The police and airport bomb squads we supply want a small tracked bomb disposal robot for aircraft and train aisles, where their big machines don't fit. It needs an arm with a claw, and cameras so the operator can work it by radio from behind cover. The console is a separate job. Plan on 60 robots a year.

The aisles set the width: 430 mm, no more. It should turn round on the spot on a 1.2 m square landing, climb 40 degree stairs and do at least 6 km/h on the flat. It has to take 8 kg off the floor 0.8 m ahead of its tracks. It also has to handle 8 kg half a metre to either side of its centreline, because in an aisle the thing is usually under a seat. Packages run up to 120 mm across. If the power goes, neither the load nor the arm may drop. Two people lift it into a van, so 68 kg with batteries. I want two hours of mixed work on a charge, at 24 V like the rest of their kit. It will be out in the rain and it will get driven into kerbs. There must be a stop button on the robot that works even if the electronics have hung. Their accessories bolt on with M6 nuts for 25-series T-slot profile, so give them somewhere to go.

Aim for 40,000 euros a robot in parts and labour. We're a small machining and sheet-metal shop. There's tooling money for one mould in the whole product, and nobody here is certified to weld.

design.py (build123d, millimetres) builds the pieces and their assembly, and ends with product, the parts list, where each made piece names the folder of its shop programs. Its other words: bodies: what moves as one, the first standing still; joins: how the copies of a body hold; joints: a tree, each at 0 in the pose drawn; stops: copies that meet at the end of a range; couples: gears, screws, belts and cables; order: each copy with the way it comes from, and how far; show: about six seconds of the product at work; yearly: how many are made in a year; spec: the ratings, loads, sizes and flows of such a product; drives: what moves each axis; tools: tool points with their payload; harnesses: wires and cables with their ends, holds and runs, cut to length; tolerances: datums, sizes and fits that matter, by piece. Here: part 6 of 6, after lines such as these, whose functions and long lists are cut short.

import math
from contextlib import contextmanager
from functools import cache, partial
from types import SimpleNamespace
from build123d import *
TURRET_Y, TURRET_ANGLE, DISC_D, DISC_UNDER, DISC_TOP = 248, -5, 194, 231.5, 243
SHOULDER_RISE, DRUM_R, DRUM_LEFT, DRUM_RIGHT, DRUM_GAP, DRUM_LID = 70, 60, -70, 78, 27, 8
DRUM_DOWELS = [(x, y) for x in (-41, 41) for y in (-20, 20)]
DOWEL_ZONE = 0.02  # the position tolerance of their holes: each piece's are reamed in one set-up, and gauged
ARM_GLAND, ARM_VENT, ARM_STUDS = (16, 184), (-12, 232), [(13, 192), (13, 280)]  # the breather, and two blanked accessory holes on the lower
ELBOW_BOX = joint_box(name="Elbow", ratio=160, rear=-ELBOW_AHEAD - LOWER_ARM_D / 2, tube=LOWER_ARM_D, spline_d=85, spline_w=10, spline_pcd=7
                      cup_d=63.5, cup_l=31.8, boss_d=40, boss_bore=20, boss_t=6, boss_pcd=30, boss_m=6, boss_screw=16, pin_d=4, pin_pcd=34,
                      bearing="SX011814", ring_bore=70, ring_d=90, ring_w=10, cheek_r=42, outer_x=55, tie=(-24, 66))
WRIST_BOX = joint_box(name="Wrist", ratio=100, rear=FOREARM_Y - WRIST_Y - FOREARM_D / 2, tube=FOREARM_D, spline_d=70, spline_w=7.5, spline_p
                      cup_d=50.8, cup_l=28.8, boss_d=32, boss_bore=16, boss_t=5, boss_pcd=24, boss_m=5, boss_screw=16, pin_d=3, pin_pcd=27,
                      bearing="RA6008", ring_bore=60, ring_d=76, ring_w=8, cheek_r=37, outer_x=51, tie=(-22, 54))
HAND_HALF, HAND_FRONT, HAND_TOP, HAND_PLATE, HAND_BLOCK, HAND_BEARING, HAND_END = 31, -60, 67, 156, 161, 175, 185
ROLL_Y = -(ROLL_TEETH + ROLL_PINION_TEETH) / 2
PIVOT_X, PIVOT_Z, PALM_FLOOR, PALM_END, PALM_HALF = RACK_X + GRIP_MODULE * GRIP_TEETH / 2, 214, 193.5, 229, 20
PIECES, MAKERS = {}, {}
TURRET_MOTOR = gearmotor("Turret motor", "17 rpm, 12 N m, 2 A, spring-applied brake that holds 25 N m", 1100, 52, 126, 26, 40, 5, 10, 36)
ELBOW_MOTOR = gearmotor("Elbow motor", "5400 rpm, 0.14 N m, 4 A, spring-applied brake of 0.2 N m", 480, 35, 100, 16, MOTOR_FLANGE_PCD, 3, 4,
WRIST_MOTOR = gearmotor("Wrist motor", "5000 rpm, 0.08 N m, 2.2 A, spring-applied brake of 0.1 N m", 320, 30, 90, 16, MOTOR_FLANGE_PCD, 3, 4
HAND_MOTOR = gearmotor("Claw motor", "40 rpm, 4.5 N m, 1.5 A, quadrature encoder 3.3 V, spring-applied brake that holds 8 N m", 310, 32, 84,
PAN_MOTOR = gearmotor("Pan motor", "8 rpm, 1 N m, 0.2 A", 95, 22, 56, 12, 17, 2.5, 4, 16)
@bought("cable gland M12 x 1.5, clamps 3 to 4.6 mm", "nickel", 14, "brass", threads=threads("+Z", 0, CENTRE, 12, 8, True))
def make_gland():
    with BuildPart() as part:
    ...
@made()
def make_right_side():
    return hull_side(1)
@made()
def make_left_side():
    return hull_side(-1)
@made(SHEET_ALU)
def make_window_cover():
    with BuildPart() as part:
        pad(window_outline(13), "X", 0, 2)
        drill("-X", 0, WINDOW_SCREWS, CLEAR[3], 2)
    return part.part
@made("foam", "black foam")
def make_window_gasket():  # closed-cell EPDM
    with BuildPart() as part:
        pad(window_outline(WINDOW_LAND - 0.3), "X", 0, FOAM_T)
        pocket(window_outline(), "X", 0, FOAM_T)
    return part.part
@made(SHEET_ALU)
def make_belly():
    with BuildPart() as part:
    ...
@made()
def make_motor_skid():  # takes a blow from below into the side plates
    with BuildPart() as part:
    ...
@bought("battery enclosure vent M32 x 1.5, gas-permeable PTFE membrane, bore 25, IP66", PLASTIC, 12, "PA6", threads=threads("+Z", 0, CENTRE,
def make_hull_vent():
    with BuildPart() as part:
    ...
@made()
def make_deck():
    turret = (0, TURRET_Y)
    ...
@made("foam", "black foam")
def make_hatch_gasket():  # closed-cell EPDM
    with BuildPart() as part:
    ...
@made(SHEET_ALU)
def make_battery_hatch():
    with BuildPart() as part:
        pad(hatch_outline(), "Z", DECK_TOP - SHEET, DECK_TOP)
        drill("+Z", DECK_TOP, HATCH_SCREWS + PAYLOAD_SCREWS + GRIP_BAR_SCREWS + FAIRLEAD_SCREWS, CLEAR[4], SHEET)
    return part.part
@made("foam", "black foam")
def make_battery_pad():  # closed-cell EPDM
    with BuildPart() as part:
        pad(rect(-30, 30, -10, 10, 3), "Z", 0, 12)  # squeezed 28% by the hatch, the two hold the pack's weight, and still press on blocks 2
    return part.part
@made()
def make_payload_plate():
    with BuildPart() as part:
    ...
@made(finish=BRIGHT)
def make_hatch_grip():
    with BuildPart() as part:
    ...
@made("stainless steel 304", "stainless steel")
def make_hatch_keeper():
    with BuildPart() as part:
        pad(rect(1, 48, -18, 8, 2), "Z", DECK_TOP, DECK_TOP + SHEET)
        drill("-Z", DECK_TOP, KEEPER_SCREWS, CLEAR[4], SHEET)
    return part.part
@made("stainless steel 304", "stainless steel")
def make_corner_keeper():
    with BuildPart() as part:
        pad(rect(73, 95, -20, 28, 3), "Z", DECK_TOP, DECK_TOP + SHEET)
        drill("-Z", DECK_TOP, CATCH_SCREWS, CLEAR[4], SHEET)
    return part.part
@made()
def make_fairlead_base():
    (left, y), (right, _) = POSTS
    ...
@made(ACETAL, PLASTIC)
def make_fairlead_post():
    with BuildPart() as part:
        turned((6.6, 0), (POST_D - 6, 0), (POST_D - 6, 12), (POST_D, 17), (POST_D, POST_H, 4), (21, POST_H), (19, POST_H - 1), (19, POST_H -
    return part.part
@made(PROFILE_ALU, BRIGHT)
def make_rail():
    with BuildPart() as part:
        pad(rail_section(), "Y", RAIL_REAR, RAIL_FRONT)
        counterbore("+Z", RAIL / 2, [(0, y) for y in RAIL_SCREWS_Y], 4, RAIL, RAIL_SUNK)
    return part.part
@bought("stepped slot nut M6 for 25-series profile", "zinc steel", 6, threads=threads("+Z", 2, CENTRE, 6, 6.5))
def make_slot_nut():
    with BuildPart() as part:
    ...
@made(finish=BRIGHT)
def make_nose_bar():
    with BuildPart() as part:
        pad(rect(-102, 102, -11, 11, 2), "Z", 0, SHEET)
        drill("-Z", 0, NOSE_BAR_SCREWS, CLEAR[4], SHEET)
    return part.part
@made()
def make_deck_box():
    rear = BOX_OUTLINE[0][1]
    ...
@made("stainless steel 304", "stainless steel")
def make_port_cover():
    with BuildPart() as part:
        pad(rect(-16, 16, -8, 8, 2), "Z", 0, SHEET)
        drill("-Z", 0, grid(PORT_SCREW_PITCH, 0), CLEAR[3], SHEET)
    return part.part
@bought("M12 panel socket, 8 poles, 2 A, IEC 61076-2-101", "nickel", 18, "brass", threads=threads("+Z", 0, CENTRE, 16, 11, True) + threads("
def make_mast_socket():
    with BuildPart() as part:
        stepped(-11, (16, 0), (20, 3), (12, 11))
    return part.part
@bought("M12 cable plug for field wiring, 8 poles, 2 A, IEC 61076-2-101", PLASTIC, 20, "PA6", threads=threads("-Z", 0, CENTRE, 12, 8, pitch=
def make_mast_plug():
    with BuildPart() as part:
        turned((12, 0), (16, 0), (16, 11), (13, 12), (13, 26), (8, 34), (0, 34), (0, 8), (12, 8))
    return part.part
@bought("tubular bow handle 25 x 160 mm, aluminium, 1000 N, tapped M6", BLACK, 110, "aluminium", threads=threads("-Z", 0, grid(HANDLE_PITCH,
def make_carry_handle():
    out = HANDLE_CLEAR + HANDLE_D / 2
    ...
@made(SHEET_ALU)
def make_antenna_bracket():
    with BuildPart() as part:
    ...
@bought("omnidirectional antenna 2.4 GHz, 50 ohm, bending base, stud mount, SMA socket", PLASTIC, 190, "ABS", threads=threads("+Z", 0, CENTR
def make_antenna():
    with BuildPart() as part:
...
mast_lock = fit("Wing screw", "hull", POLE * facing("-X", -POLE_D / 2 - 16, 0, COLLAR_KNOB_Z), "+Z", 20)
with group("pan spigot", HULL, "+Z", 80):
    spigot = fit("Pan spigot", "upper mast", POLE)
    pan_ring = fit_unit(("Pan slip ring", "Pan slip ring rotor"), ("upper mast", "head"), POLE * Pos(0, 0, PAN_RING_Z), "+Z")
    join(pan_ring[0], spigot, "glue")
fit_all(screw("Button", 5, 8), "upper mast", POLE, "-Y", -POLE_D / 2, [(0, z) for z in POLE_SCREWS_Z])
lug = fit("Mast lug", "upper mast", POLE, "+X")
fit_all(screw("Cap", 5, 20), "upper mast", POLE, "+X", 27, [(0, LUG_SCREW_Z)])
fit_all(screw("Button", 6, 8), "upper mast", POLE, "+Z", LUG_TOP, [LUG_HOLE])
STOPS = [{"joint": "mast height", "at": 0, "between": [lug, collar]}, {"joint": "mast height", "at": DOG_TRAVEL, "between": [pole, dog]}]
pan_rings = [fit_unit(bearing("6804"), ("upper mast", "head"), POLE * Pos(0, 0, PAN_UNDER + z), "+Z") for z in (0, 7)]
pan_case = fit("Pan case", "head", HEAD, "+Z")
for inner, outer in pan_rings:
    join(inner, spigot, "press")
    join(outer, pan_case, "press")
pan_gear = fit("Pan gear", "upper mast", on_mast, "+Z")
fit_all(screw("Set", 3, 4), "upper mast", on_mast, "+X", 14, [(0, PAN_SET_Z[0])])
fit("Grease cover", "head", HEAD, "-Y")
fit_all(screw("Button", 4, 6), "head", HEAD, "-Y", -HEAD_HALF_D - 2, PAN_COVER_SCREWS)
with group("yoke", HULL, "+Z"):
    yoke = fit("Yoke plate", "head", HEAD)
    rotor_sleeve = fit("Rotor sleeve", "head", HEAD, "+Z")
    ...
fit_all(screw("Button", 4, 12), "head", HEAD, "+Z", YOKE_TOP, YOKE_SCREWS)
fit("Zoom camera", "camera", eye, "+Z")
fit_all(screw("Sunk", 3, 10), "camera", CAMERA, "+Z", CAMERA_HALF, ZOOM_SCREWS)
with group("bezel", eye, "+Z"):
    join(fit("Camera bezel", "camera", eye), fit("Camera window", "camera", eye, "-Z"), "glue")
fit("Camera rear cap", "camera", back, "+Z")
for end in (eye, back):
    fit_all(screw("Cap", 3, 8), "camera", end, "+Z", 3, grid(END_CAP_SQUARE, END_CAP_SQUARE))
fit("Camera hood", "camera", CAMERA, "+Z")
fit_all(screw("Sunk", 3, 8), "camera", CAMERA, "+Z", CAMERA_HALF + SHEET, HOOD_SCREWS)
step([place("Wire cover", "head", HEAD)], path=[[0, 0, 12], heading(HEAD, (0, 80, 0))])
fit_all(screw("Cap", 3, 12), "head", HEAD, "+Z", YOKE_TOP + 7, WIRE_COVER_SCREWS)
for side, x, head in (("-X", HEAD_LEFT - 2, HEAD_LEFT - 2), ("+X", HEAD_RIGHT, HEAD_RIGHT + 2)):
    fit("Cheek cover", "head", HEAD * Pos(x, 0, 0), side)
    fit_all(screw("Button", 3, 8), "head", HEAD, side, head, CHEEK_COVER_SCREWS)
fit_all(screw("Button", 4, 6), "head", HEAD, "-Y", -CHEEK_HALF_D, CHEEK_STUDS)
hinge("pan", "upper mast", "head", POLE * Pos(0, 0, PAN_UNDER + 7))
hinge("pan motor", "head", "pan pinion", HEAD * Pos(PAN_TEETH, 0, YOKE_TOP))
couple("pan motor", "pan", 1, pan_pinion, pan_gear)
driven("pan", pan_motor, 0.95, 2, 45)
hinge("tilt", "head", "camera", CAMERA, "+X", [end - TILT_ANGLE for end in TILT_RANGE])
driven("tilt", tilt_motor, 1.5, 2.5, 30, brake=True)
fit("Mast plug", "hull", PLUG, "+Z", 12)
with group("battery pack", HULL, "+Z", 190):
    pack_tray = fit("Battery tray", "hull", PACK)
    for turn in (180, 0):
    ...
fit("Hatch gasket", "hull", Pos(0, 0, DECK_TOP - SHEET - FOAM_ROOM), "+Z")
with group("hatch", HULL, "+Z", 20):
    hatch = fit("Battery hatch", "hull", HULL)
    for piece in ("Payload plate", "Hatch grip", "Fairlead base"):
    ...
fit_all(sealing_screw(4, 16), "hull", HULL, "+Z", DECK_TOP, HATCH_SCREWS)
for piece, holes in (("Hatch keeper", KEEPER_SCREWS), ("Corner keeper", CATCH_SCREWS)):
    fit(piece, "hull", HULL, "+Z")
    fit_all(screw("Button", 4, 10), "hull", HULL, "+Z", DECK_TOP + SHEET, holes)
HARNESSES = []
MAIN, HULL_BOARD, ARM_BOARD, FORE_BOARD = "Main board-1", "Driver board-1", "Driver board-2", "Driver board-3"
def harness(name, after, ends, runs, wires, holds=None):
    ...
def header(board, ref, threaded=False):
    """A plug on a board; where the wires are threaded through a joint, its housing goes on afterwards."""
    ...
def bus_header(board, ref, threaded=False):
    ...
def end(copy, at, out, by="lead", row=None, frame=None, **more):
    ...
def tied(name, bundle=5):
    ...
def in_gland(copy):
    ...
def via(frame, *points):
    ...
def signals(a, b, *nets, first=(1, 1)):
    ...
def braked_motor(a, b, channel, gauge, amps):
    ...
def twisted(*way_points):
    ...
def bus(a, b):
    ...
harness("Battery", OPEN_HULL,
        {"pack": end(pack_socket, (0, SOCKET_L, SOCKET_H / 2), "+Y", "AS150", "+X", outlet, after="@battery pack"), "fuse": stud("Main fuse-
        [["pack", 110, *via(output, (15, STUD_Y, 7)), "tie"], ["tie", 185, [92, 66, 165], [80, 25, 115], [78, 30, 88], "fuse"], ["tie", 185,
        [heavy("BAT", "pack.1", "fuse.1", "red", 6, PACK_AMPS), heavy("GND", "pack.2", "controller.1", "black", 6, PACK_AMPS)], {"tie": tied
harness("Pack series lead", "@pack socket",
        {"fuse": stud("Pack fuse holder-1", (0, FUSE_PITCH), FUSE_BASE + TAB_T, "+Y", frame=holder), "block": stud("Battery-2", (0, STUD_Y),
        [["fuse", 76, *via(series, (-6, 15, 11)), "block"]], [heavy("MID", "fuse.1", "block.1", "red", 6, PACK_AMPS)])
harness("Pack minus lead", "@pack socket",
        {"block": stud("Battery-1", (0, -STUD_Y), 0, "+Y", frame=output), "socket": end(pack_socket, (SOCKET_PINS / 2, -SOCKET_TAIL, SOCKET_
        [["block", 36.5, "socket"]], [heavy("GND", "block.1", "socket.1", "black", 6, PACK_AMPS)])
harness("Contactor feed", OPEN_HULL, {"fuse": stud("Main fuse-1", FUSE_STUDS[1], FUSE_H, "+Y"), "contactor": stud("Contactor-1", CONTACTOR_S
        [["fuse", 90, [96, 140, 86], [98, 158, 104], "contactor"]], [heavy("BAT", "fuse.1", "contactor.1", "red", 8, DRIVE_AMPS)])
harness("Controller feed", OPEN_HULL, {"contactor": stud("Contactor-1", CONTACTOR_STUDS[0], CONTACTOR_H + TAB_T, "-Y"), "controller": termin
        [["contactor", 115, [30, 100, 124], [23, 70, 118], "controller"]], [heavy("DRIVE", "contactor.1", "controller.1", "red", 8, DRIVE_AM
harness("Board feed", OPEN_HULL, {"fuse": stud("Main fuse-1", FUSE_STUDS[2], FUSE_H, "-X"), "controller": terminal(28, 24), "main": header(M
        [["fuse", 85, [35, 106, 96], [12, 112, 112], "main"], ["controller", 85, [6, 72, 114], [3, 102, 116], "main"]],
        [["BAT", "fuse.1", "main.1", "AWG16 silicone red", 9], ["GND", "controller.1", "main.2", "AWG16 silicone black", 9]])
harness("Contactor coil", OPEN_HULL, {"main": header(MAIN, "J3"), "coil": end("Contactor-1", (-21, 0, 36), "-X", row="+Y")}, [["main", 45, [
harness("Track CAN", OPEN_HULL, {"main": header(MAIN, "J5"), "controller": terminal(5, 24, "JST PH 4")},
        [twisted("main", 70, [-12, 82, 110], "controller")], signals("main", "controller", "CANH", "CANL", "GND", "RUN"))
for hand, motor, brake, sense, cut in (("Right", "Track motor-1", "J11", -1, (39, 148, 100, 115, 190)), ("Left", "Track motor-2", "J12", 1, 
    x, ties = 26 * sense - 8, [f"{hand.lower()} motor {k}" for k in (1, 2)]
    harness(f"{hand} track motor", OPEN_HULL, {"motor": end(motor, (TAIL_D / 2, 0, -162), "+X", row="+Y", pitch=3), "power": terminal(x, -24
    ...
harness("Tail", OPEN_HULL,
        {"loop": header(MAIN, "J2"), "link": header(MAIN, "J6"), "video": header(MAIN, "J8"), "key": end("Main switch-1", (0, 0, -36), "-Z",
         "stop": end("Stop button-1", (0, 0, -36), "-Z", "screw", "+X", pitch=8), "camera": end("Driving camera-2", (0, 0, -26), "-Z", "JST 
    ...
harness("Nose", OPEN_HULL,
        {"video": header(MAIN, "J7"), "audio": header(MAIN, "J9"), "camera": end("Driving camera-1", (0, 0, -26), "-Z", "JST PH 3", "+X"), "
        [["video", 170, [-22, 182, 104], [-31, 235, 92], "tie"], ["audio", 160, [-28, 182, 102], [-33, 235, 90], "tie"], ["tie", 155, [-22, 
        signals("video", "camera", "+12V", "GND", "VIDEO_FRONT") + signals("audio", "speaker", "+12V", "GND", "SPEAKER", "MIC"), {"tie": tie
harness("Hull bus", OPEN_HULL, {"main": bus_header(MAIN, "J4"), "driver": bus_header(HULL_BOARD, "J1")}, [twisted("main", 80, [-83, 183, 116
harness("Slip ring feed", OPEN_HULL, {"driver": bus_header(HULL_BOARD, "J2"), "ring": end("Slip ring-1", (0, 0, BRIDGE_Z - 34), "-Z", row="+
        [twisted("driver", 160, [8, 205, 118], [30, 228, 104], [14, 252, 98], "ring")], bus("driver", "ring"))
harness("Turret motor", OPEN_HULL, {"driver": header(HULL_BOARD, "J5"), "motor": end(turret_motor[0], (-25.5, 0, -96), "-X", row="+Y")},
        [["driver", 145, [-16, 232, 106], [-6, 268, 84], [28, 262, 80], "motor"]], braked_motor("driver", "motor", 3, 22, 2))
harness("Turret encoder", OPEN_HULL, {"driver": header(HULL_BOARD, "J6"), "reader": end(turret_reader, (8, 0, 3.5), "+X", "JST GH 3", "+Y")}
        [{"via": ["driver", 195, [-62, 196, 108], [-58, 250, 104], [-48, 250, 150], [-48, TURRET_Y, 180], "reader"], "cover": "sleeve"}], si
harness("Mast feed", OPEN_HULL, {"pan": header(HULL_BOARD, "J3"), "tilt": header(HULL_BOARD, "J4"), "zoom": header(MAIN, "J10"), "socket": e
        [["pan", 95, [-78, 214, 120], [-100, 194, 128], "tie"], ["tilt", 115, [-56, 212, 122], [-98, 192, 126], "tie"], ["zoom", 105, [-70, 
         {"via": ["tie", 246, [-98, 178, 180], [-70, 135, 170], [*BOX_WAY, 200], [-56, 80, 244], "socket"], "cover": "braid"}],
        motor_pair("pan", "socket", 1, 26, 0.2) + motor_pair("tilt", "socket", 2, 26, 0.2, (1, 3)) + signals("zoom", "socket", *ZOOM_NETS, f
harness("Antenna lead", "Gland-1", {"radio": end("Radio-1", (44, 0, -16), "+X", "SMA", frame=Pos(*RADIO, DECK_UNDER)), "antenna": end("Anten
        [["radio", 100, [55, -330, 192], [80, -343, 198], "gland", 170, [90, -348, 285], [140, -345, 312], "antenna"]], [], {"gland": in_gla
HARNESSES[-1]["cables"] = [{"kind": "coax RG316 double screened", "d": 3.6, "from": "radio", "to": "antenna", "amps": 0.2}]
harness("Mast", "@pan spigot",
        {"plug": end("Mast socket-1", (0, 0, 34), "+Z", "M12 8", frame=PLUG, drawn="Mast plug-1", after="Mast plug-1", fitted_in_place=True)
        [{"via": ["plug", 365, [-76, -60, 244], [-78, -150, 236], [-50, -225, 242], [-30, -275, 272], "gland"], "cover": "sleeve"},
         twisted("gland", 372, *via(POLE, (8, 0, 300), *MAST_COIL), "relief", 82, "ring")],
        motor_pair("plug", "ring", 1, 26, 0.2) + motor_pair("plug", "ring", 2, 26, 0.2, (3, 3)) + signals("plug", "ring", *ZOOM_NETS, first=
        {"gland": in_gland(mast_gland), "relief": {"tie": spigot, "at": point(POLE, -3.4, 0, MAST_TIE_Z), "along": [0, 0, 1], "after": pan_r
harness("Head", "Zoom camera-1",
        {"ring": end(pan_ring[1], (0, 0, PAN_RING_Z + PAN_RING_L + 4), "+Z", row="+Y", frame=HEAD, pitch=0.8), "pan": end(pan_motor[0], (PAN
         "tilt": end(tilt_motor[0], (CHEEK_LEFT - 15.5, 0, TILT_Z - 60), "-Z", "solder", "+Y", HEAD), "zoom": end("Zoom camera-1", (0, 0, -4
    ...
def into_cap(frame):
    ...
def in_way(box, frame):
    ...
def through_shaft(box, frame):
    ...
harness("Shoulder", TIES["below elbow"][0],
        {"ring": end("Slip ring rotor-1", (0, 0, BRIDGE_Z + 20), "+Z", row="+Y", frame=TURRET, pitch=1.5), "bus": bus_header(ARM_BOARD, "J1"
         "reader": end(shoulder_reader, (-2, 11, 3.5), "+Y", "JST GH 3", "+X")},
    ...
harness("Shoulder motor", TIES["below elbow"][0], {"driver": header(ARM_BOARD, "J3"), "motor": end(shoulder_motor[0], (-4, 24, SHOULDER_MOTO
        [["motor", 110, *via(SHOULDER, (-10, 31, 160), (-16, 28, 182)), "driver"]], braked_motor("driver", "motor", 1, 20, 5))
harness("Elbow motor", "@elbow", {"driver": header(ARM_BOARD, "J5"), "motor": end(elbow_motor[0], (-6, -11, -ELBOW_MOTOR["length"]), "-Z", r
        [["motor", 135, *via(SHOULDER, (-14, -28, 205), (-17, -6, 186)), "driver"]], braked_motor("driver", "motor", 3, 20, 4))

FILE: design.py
harness("Elbow", TIES["root"][0],
        {"out": bus_header(ARM_BOARD, "J2"), "encoder": header(ARM_BOARD, "J7"), "in": bus_header(FORE_BOARD, "J1", True), "reader": end(elbow_reader, (1, -11, 3.5), "-Y", "JST GH 3", "+X")},
        [twisted("out", 80, *via(SHOULDER, (-16, 20, 228)), "tie"), ["encoder", 115, *via(SHOULDER, (-15, -6, 214), (-12, 28, 228)), "tie"], twisted("tie", 135, *into_cap(ELBOW), "way"), ["reader", 45, "way"],
         twisted("way", 200, *through_shaft(ELBOW_BOX, ELBOW), *via(FORE, (ELBOW_BOX.web_x + 4, -4, 14)), "root"),
         twisted("root", 170, *via(FORE, (48, -30, 98), (28, -30, 106), (13, -32, 122), (18, -42, 150), (27, -44, 172)), "in")],
        bus("out", "in") + signals("encoder", "reader", "+3V3", "GND", "ENC2"),
        {"tie": tied("below elbow"), "way": in_way(ELBOW_BOX, ELBOW), "root": tied("root", 5.4)})
harness("Wrist motor", "@wrist", {"driver": header(FORE_BOARD, "J5"), "motor": end(wrist_motor[0], (9, -4, -WRIST_MOTOR["length"]), "-Z", row="+Y")},
        [["motor", 90, *via(FORE_TUBE, (14, -21, 250), (16, -22, 222)), "driver"]], braked_motor("driver", "motor", 3, 22, 2.2))
MOTOR_TAIL = HAND_PLATE - HAND_MOTOR["length"] + 11
harness("Wrist", TIES["cheek"][0],
        {"roll out": header(FORE_BOARD, "J3", True), "grip out": header(FORE_BOARD, "J4", True), "counts": header(FORE_BOARD, "J6", True), "encoder": header(FORE_BOARD, "J7", True),
         "reader": end(wrist_reader, (-2, -11, 3.5), "-Y", "JST GH 3", "+X"),
         "roll": end(roll_motor[0], (15.5, ROLL_Y, MOTOR_TAIL), "+X", row="+Z", frame=HAND), "grip": end(grip_motor[0], (15.5, 0, MOTOR_TAIL), "+X", row="+Z", frame=HAND)},
        [["roll out", 105, *via(FORE_TUBE, (15, -8, 197), (12, 19, 220)), "tie"], ["grip out", 90, *via(FORE_TUBE, (17, 2, 212), (8, 21, 228)), "tie"],
         ["counts", 95, *via(FORE_TUBE, (8, 8, 196), (2, 19, 222)), "tie"], ["encoder", 70, *via(FORE_TUBE, (6, 12, 236), (0, 18, 226)), "tie"],
         ["tie", 160, *into_cap(WRIST), "way"], ["reader", 41, "way"], ["way", 180, *through_shaft(WRIST_BOX, WRIST), *via(HAND, (WRIST_BOX.web_x + 4, -2, 14)), "cheek"],
         ["cheek", 75, *via(HAND, (42, -32, 78)), "roll"], ["cheek", 70, *via(HAND, (42, -4, 80)), "grip"]],
        braked_motor("roll out", "roll", 1, 24, 1.5) + braked_motor("grip out", "grip", 2, 24, 1.5) + signals("encoder", "reader", "+3V3", "GND", "ENC2")
        + signals("counts", "roll", "+3V3", "GND", "ENC1", "ENC1B", first=(1, 5)) + signals("counts", "grip", "+3V3", "GND", "ENC3", "ENC3B", first=(5, 5)),
        {"tie": tied("before wrist", 6), "way": in_way(WRIST_BOX, WRIST), "cheek": tied("cheek", 5.6)})
harness("Wrist camera", "@wrist camera", {"driver": header(FORE_BOARD, "J2", True), "camera": end(wrist_camera, (0, 0, -26), "-Z", row="+X")},
        [["driver", 125, *via(FORE_TUBE, (16, 4, 244), (6, 12, 218), (-3, 16, 196), (6, *ARM_GLAND)), "arm"], ["box", 80, "camera"],
         {"via": ["arm", 440, *via(MOUNT, (56, -15, 138), (54, -85, 170), (82, -126, 168), (110, -80, 112), (82, -20, 34)), "bracket", 145, *via(MOUNT, (84, 68, 36), (106, 102, 58)), "box"], "cover": "grey sleeve"}],
        [[net, f"driver.{pin}", f"camera.{k}", f"AWG24 silicone {colour}", 0.2]
         for k, (net, pin, colour) in enumerate((("+12V", 2, "orange"), ("GND", 5, "black"), ("VIDEO", 6, "white"), ("VIDEO_RTN", 7, "blue")), 1)],
        {"arm": in_gland(arm_gland), "box": in_gland(camera_gland), "bracket": {"tie": bracket, "at": point(MOUNT, 70, 22, BRACKET_T / 2 + 2.4), "along": heading(MOUNT, "+Y")}})

def copies(piece):
    shape = MAKERS[piece]()
    return [where * shape for where in PLACES[piece]]


def dowel_holes(points, z):
    """The drawing's note for reamed holes that take a pair of solid dowels."""
    return {"general": "ISO 2768-mK", "features": [{"at": [x, y, z], "size": "H7", "position": DOWEL_ZONE} for x, y in points]}


def tree(body="hull"):
    """The joints from the hull outward."""
    return [j for joint in JOINTS if joint["on"] == body for j in (joint, *tree(joint["moves"]))]


if __name__ == "__main__":
    assembly = Compound(children=[
        *copies("Belly"),  # Belly
        *copies("Right side"),  # Right side
        *copies("Left side"),  # Left side
        *copies("Motor skid"),  # Motor skid
        *copies("Bulkhead"),  # Bulkhead
        *copies("Front bulkhead"),  # Front bulkhead
        *copies("Window gasket"),  # Window gasket
        *copies("Window cover"),  # Window cover
        *copies("Battery guide"),  # Battery guide
        *copies("Drive axle"),  # Drive axle
        *copies("Axle housing"),  # Axle housing
        *copies("Axle sleeve"),  # Axle sleeve
        *copies("End washer"),  # End washer
        *copies("Motor plate"),  # Motor plate
        *copies("Tail clamp"),  # Tail clamp
        *copies("Drive wheel"),  # Drive wheel
        *copies("Stub axle"),  # Stub axle
        *copies("Roller"),  # Roller
        *copies("Track guide"),  # Track guide
        *copies("Idler slider"),  # Idler slider
        *copies("Idler axle"),  # Idler axle
        *copies("Jack block"),  # Jack block
        *copies("Idler wheel"),  # Idler wheel
        *copies("Hub cap"),  # Hub cap
        *copies("Track belt"),  # Track belt
        *copies("Guide horn"),  # Guide horn
        *copies("Track frame"),  # Track frame
        *copies("Board tray"),  # Board tray
        *copies("Main board"),  # Main board
        *copies("Driver board"),  # Driver board
        *copies("Deck"),  # Deck
        *copies("Turret disc"),  # Turret disc
        *copies("Duct cover"),  # Duct cover
        *copies("Shoulder hub"),  # Shoulder hub
        *copies("Input shaft"),  # Input shaft
        *copies("Centring ring"),  # Centring ring
        *copies("Right drum"),  # Right drum
        *copies("Left drum"),  # Left drum
        *copies("Right drum lid"),  # Right drum lid
        *copies("Turret gear"),  # Turret gear
        *copies("Turret bridge"),  # Turret bridge
        *copies("Bridge post"),  # Bridge post
        *copies("Turret pinion"),  # Turret pinion
        *copies("Deck box"),  # Deck box
        *copies("Port cover"),  # Port cover
        *copies("Nose bar"),  # Nose bar
        *copies("Rail"),  # Rail
        *copies("Lower arm tube"),  # Lower arm tube
        *copies("Elbow housing"),  # Elbow housing
        *copies("Input sleeve"),  # Input sleeve
        *copies("Elbow worm cap"),  # Elbow worm cap
        *copies("Forearm root"),  # Forearm root
        *copies("Elbow retainer"),  # Elbow retainer
        *copies("Joint shaft"),  # Joint shaft
        *copies("Encoder hub"),  # Encoder hub
        *copies("Forearm tube"),  # Forearm tube
        *copies("Wrist housing"),  # Wrist housing
        *copies("Wrist worm cap"),  # Wrist worm cap
        *copies("Hand cheek"),  # Hand cheek
        *copies("Wrist retainer"),  # Wrist retainer
        *copies("Wrist shaft"),  # Wrist shaft
        *copies("Claw motor plate"),  # Claw motor plate
        *copies("Roll pinion"),  # Roll pinion
        *copies("Roll bearing block"),  # Roll bearing block
        *copies("Bearing retainer"),  # Bearing retainer
        *copies("Palm"),  # Palm
        *copies("Roll gear"),  # Roll gear
        *copies("Roll housing"),  # Roll housing
        *copies("Grip rack"),  # Grip rack
        *copies("Grip nut"),  # Grip nut
        *copies("Grip screw"),  # Grip screw
        *copies("Palm nose"),  # Palm nose
        *copies("Finger plate"),  # Finger plate
        *copies("Finger gear"),  # Finger gear
        *copies("Pad carrier"),  # Pad carrier
        *copies("Finger pad"),  # Finger pad
        *copies("Fingertip"),  # Fingertip
        *copies("Mount boss"),  # Mount boss
        *copies("Camera bracket"),  # Camera bracket
        *copies("Brass knob"),  # Brass knob
        *copies("Camera shelf"),  # Camera shelf
        *copies("Wrist camera box"),  # Wrist camera box
        *copies("Bay cover"),  # Bay cover
        *copies("Root cover"),  # Root cover
        *copies("Hand cheek cover"),  # Hand cheek cover
        *copies("Elbow cap"),  # Elbow cap
        *copies("Wrist cap"),  # Wrist cap
        *copies("Left drum lid"),  # Left drum lid
        *copies("Antenna bracket"),  # Antenna bracket
        *copies("Mast foot"),  # Mast foot
        *copies("Mast base"),  # Mast base
        *copies("Lower mast"),  # Lower mast
        *copies("Mast collar"),  # Mast collar
        *copies("Upper mast"),  # Upper mast
        *copies("Pan spigot"),  # Pan spigot
        *copies("Mast lug"),  # Mast lug
        *copies("Pan case"),  # Pan case
        *copies("Pan gear"),  # Pan gear
        *copies("Grease cover"),  # Grease cover
        *copies("Yoke plate"),  # Yoke plate
        *copies("Rotor sleeve"),  # Rotor sleeve
        *copies("Zoom camera case"),  # Zoom camera case
        *copies("Tilt trunnion"),  # Tilt trunnion
        *copies("Right cheek"),  # Right cheek
        *copies("Left cheek"),  # Left cheek
        *copies("Pan pinion"),  # Pan pinion
        *copies("Camera bezel"),  # Camera bezel
        *copies("Camera rear cap"),  # Camera rear cap
        *copies("Camera hood"),  # Camera hood
        *copies("Wire cover"),  # Wire cover
        *copies("Cheek cover"),  # Cheek cover
        *copies("Battery tray"),  # Battery tray
        *copies("Battery pad"),  # Battery pad
        *copies("Battery buffer"),  # Battery buffer
        *copies("Plus link"),  # Plus link
        *copies("Hatch gasket"),  # Hatch gasket
        *copies("Battery hatch"),  # Battery hatch
        *copies("Payload plate"),  # Payload plate
        *copies("Hatch grip"),  # Hatch grip
        *copies("Fairlead base"),  # Fairlead base
        *copies("Fairlead post"),  # Fairlead post
        *copies("Hatch keeper"),  # Hatch keeper
        *copies("Corner keeper"),  # Corner keeper
        *copies("Antenna"),  # Antenna
        *copies("Arm worm"),  # Arm worm
        *copies("Arm worm wheel"),  # Arm worm wheel
        *copies("Axle sprocket"),  # Axle sprocket
        *copies("Battery"),  # Battery
        *copies("Battery strap"),  # Battery strap
        *copies("Bearing 4204-2RS inner ring"),  # Bearing 4204-2RS inner ring
        *copies("Bearing 4204-2RS outer ring"),  # Bearing 4204-2RS outer ring
        *copies("Bearing 6204 inner ring"),  # Bearing 6204 inner ring
        *copies("Bearing 6204 outer ring"),  # Bearing 6204 outer ring
        *copies("Bearing 6802 inner ring"),  # Bearing 6802 inner ring
        *copies("Bearing 6802 outer ring"),  # Bearing 6802 outer ring
        *copies("Bearing 6804 inner ring"),  # Bearing 6804 inner ring
        *copies("Bearing 6804 outer ring"),  # Bearing 6804 outer ring
        *copies("Bearing 688 inner ring"),  # Bearing 688 inner ring
        *copies("Bearing 688 outer ring"),  # Bearing 688 outer ring
        *copies("Bearing 6902 inner ring"),  # Bearing 6902 inner ring
        *copies("Bearing 6902 outer ring"),  # Bearing 6902 outer ring
        *copies("Bearing 6902-2RS inner ring"),  # Bearing 6902-2RS inner ring
        *copies("Bearing 6902-2RS outer ring"),  # Bearing 6902-2RS outer ring
        *copies("Bearing 697 inner ring"),  # Bearing 697 inner ring
        *copies("Bearing 697 outer ring"),  # Bearing 697 outer ring
        *copies("Bearing F6804 inner ring"),  # Bearing F6804 inner ring
        *copies("Bearing F6804 outer ring"),  # Bearing F6804 outer ring
        *copies("Bearing K09008 inner ring"),  # Bearing K09008 inner ring
        *copies("Bearing K09008 outer ring"),  # Bearing K09008 outer ring
        *copies("Bearing RA6008 inner ring"),  # Bearing RA6008 inner ring
        *copies("Bearing RA6008 outer ring"),  # Bearing RA6008 outer ring
        *copies("Bearing RB3010 inner ring"),  # Bearing RB3010 inner ring
        *copies("Bearing RB3010 outer ring"),  # Bearing RB3010 outer ring
        *copies("Bearing SX011814 inner ring"),  # Bearing SX011814 inner ring
        *copies("Bearing SX011814 outer ring"),  # Bearing SX011814 outer ring
        *copies("Bearing spacer 15x1"),  # Bearing spacer 15x1
        *copies("Bearing spacer 15x17"),  # Bearing spacer 15x17
        *copies("Belt carcass"),  # Belt carcass
        *copies("Breather"),  # Breather
        *copies("Button screw M3x6"),  # Button screw M3x6
        *copies("Button screw M3x8"),  # Button screw M3x8
        *copies("Button screw M4x10"),  # Button screw M4x10
        *copies("Button screw M4x12"),  # Button screw M4x12
        *copies("Button screw M4x16"),  # Button screw M4x16
        *copies("Button screw M4x20"),  # Button screw M4x20
        *copies("Button screw M4x30"),  # Button screw M4x30
        *copies("Button screw M4x40"),  # Button screw M4x40
        *copies("Button screw M4x6"),  # Button screw M4x6
        *copies("Button screw M4x8"),  # Button screw M4x8
        *copies("Button screw M5x10"),  # Button screw M5x10
        *copies("Button screw M5x12"),  # Button screw M5x12
        *copies("Button screw M5x8"),  # Button screw M5x8
        *copies("Button screw M6x10"),  # Button screw M6x10
        *copies("Button screw M6x20"),  # Button screw M6x20
        *copies("Button screw M6x30"),  # Button screw M6x30
        *copies("Button screw M6x8"),  # Button screw M6x8
        *copies("Button screw M8x16"),  # Button screw M8x16
        *copies("Button screw M8x25"),  # Button screw M8x25
        *copies("Camera window"),  # Camera window
        *copies("Cap screw M2.5x6"),  # Cap screw M2.5x6
        *copies("Cap screw M3x10"),  # Cap screw M3x10
        *copies("Cap screw M3x12"),  # Cap screw M3x12
        *copies("Cap screw M3x16"),  # Cap screw M3x16
        *copies("Cap screw M3x20"),  # Cap screw M3x20
        *copies("Cap screw M3x8"),  # Cap screw M3x8
        *copies("Cap screw M4x10"),  # Cap screw M4x10
        *copies("Cap screw M4x12"),  # Cap screw M4x12
        *copies("Cap screw M4x16"),  # Cap screw M4x16
        *copies("Cap screw M4x20"),  # Cap screw M4x20
        *copies("Cap screw M4x30"),  # Cap screw M4x30
        *copies("Cap screw M4x40"),  # Cap screw M4x40
        *copies("Cap screw M4x6"),  # Cap screw M4x6
        *copies("Cap screw M5x16"),  # Cap screw M5x16
        *copies("Cap screw M5x20"),  # Cap screw M5x20
        *copies("Cap screw M5x25"),  # Cap screw M5x25
        *copies("Cap screw M5x35"),  # Cap screw M5x35
        *copies("Cap screw M5x50"),  # Cap screw M5x50
        *copies("Cap screw M6x14"),  # Cap screw M6x14
        *copies("Cap screw M6x16"),  # Cap screw M6x16
        *copies("Cap screw M6x40"),  # Cap screw M6x40
        *copies("Carry handle"),  # Carry handle
        *copies("Chain"),  # Chain
        *copies("Circlip 15"),  # Circlip 15
        *copies("Circlip 20"),  # Circlip 20
        *copies("Circular spline"),  # Circular spline
        *copies("Claw motor"),  # Claw motor
        *copies("Claw motor shaft"),  # Claw motor shaft
        *copies("Coiled pin 3x10"),  # Coiled pin 3x10
        *copies("Coiled pin 4x12"),  # Coiled pin 4x12
        *copies("Contactor"),  # Contactor
        *copies("Dowel 8x14"),  # Dowel 8x14
        *copies("Dowel 8x40"),  # Dowel 8x40
        *copies("Driving camera"),  # Driving camera
        *copies("Elbow circular spline"),  # Elbow circular spline
        *copies("Elbow flexspline"),  # Elbow flexspline
        *copies("Elbow motor"),  # Elbow motor
        *copies("Elbow motor shaft"),  # Elbow motor shaft
        *copies("Elbow wave generator"),  # Elbow wave generator
        *copies("Encoder reader"),  # Encoder reader
        *copies("Encoder ring"),  # Encoder ring
        *copies("Flanged bush 12"),  # Flanged bush 12
        *copies("Flexspline"),  # Flexspline
        *copies("Gland"),  # Gland
        *copies("High-tensile screw M5x16"),  # High-tensile screw M5x16
        *copies("High-tensile screw M6x16"),  # High-tensile screw M6x16
        *copies("High-tensile screw M8x20"),  # High-tensile screw M8x20
        *copies("Hull vent"),  # Hull vent
        *copies("Jam nut M8"),  # Jam nut M8
        *copies("Key 3x3x22"),  # Key 3x3x22
        *copies("Key 5x5x10"),  # Key 5x5x10
        *copies("Key 6x6x18"),  # Key 6x6x18
        *copies("Large washer M4"),  # Large washer M4
        *copies("Large washer M5"),  # Large washer M5
        *copies("Large washer M6"),  # Large washer M6
        *copies("Lock nut M4"),  # Lock nut M4
        *copies("Lock nut M5"),  # Lock nut M5
        *copies("Main fuse"),  # Main fuse
        *copies("Main switch"),  # Main switch
        *copies("Mast plug"),  # Mast plug
        *copies("Mast socket"),  # Mast socket
        *copies("Motor post"),  # Motor post
        *copies("Motor sprocket"),  # Motor sprocket
        *copies("Pack fuse"),  # Pack fuse
        *copies("Pack fuse holder"),  # Pack fuse holder
        *copies("Pack socket"),  # Pack socket
        *copies("Pan motor"),  # Pan motor
        *copies("Pan motor shaft"),  # Pan motor shaft
        *copies("Pan slip ring"),  # Pan slip ring
        *copies("Pan slip ring rotor"),  # Pan slip ring rotor
        *copies("Panel nut M12"),  # Panel nut M12
        *copies("Panel nut M16"),  # Panel nut M16
        *copies("Panel nut M22"),  # Panel nut M22
        *copies("Panel nut M32"),  # Panel nut M32
        *copies("Plain bush 6"),  # Plain bush 6
        *copies("Radio"),  # Radio
        *copies("Return diode"),  # Return diode
        *copies("Sealing screw M4x16"),  # Sealing screw M4x16
        *copies("Sealing screw M4x8"),  # Sealing screw M4x8
        *copies("Set screw M3x4"),  # Set screw M3x4
        *copies("Set screw M4x4"),  # Set screw M4x4
        *copies("Set screw M4x5"),  # Set screw M4x5
        *copies("Set screw M4x8"),  # Set screw M4x8
        *copies("Set screw M5x6"),  # Set screw M5x6
        *copies("Set screw M8x40"),  # Set screw M8x40
        *copies("Shaft seal 25x35"),  # Shaft seal 25x35
        *copies("Shaft seal 80x95"),  # Shaft seal 80x95
        *copies("Shoulder encoder ring"),  # Shoulder encoder ring
        *copies("Shoulder motor"),  # Shoulder motor
        *copies("Shoulder motor shaft"),  # Shoulder motor shaft
        *copies("Shoulder reader"),  # Shoulder reader
        *copies("Slip ring"),  # Slip ring
        *copies("Slip ring rotor"),  # Slip ring rotor
        *copies("Slot nut"),  # Slot nut
        *copies("Snap ring 60"),  # Snap ring 60
        *copies("Snap ring 70"),  # Snap ring 70
        *copies("Spacer M3x13"),  # Spacer M3x13
        *copies("Spacer M3x6"),  # Spacer M3x6
        *copies("Spacer M4x12"),  # Spacer M4x12
        *copies("Spacer M6x25"),  # Spacer M6x25
        *copies("Speaker"),  # Speaker
        *copies("Spring pin 3.5x16"),  # Spring pin 3.5x16
        *copies("Spring pin 4x10"),  # Spring pin 4x10
        *copies("Spring pin 4x24"),  # Spring pin 4x24
        *copies("Standoff"),  # Standoff
        *copies("Stop button"),  # Stop button
        *copies("Sunk screw M3x10"),  # Sunk screw M3x10
        *copies("Sunk screw M3x12"),  # Sunk screw M3x12
        *copies("Sunk screw M3x8"),  # Sunk screw M3x8
        *copies("Sunk screw M4x10"),  # Sunk screw M4x10
        *copies("Sunk screw M4x12"),  # Sunk screw M4x12
        *copies("Sunk screw M5x12"),  # Sunk screw M5x12
        *copies("Sunk screw M5x16"),  # Sunk screw M5x16
        *copies("Sunk screw M5x25"),  # Sunk screw M5x25
        *copies("Sunk screw M6x20"),  # Sunk screw M6x20
        *copies("Terminal boot"),  # Terminal boot
        *copies("Thrust cage"),  # Thrust cage
        *copies("Thrust washer"),  # Thrust washer
        *copies("Tie mount"),  # Tie mount
        *copies("Tilt motor"),  # Tilt motor
        *copies("Tilt motor shaft"),  # Tilt motor shaft
        *copies("Track controller"),  # Track controller
        *copies("Track motor"),  # Track motor
        *copies("Track motor shaft"),  # Track motor shaft
        *copies("Tray buffer"),  # Tray buffer
        *copies("Turret bearing inner ring"),  # Turret bearing inner ring
        *copies("Turret bearing outer ring"),  # Turret bearing outer ring
        *copies("Turret motor"),  # Turret motor
        *copies("Turret motor shaft"),  # Turret motor shaft
        *copies("Washer M8"),  # Washer M8
        *copies("Wave generator"),  # Wave generator
        *copies("Wing screw"),  # Wing screw
        *copies("Wrist circular spline"),  # Wrist circular spline
        *copies("Wrist flexspline"),  # Wrist flexspline
        *copies("Wrist motor"),  # Wrist motor
        *copies("Wrist motor shaft"),  # Wrist motor shaft
        *copies("Wrist wave generator"),  # Wrist wave generator
        *copies("Zoom camera"),  # Zoom camera
    ])

product = {
    "name": "Tracked bomb disposal robot",
    "yearly": 60,
    "pieces": {piece: PIECES[piece] for piece in PLACES},
    "bodies": BODIES,
    "joins": JOINS,
    "joints": tree(),
    "stops": STOPS,
    "couples": COUPLES,
    "drives": DRIVES,
    "tools": [{"on": palm, "at": point(HAND, 0, 0, PIVOT_Z + 125), "payload_kg": 8}],
    "tolerances": {"Turret disc": dowel_holes(DRUM_DOWELS, DISC_TOP - 3),
                   "Right drum": dowel_holes([p for p in DRUM_DOWELS if p[0] > 0], 3 - SHOULDER_RISE),
                   "Left drum": dowel_holes([p for p in DRUM_DOWELS if p[0] < 0], 3 - SHOULDER_RISE)},
    "harnesses": HARNESSES,
    "order": ORDER[0],
    "show": [
        {"move": {"left track": 200, "right track": 200, "pan": -25, "tilt": -22, "grip": 22}, "seconds": 1.2},
        {"move": {"shoulder": -27, "elbow": 8, "wrist": 19, "roll": 90}, "seconds": 1.3},
        {"move": {"grip": 0}, "seconds": 0.6},
        {"move": {"shoulder": -10, "elbow": 50, "wrist": 45, "tilt": 5}, "seconds": 1.3},
        {"move": {"turret": 70, "roll": 0, "pan": 40}, "seconds": 1.3},
        {"move": {"turret": 0, "shoulder": 0, "elbow": 0, "wrist": 0, "pan": 0, "tilt": 0, "left track": 0, "right track": 0}, "seconds": 1.5}],
    "spec": {"grams": 68000, "size": [430, None, None], "volts": 24, "run_hours": 2},
}
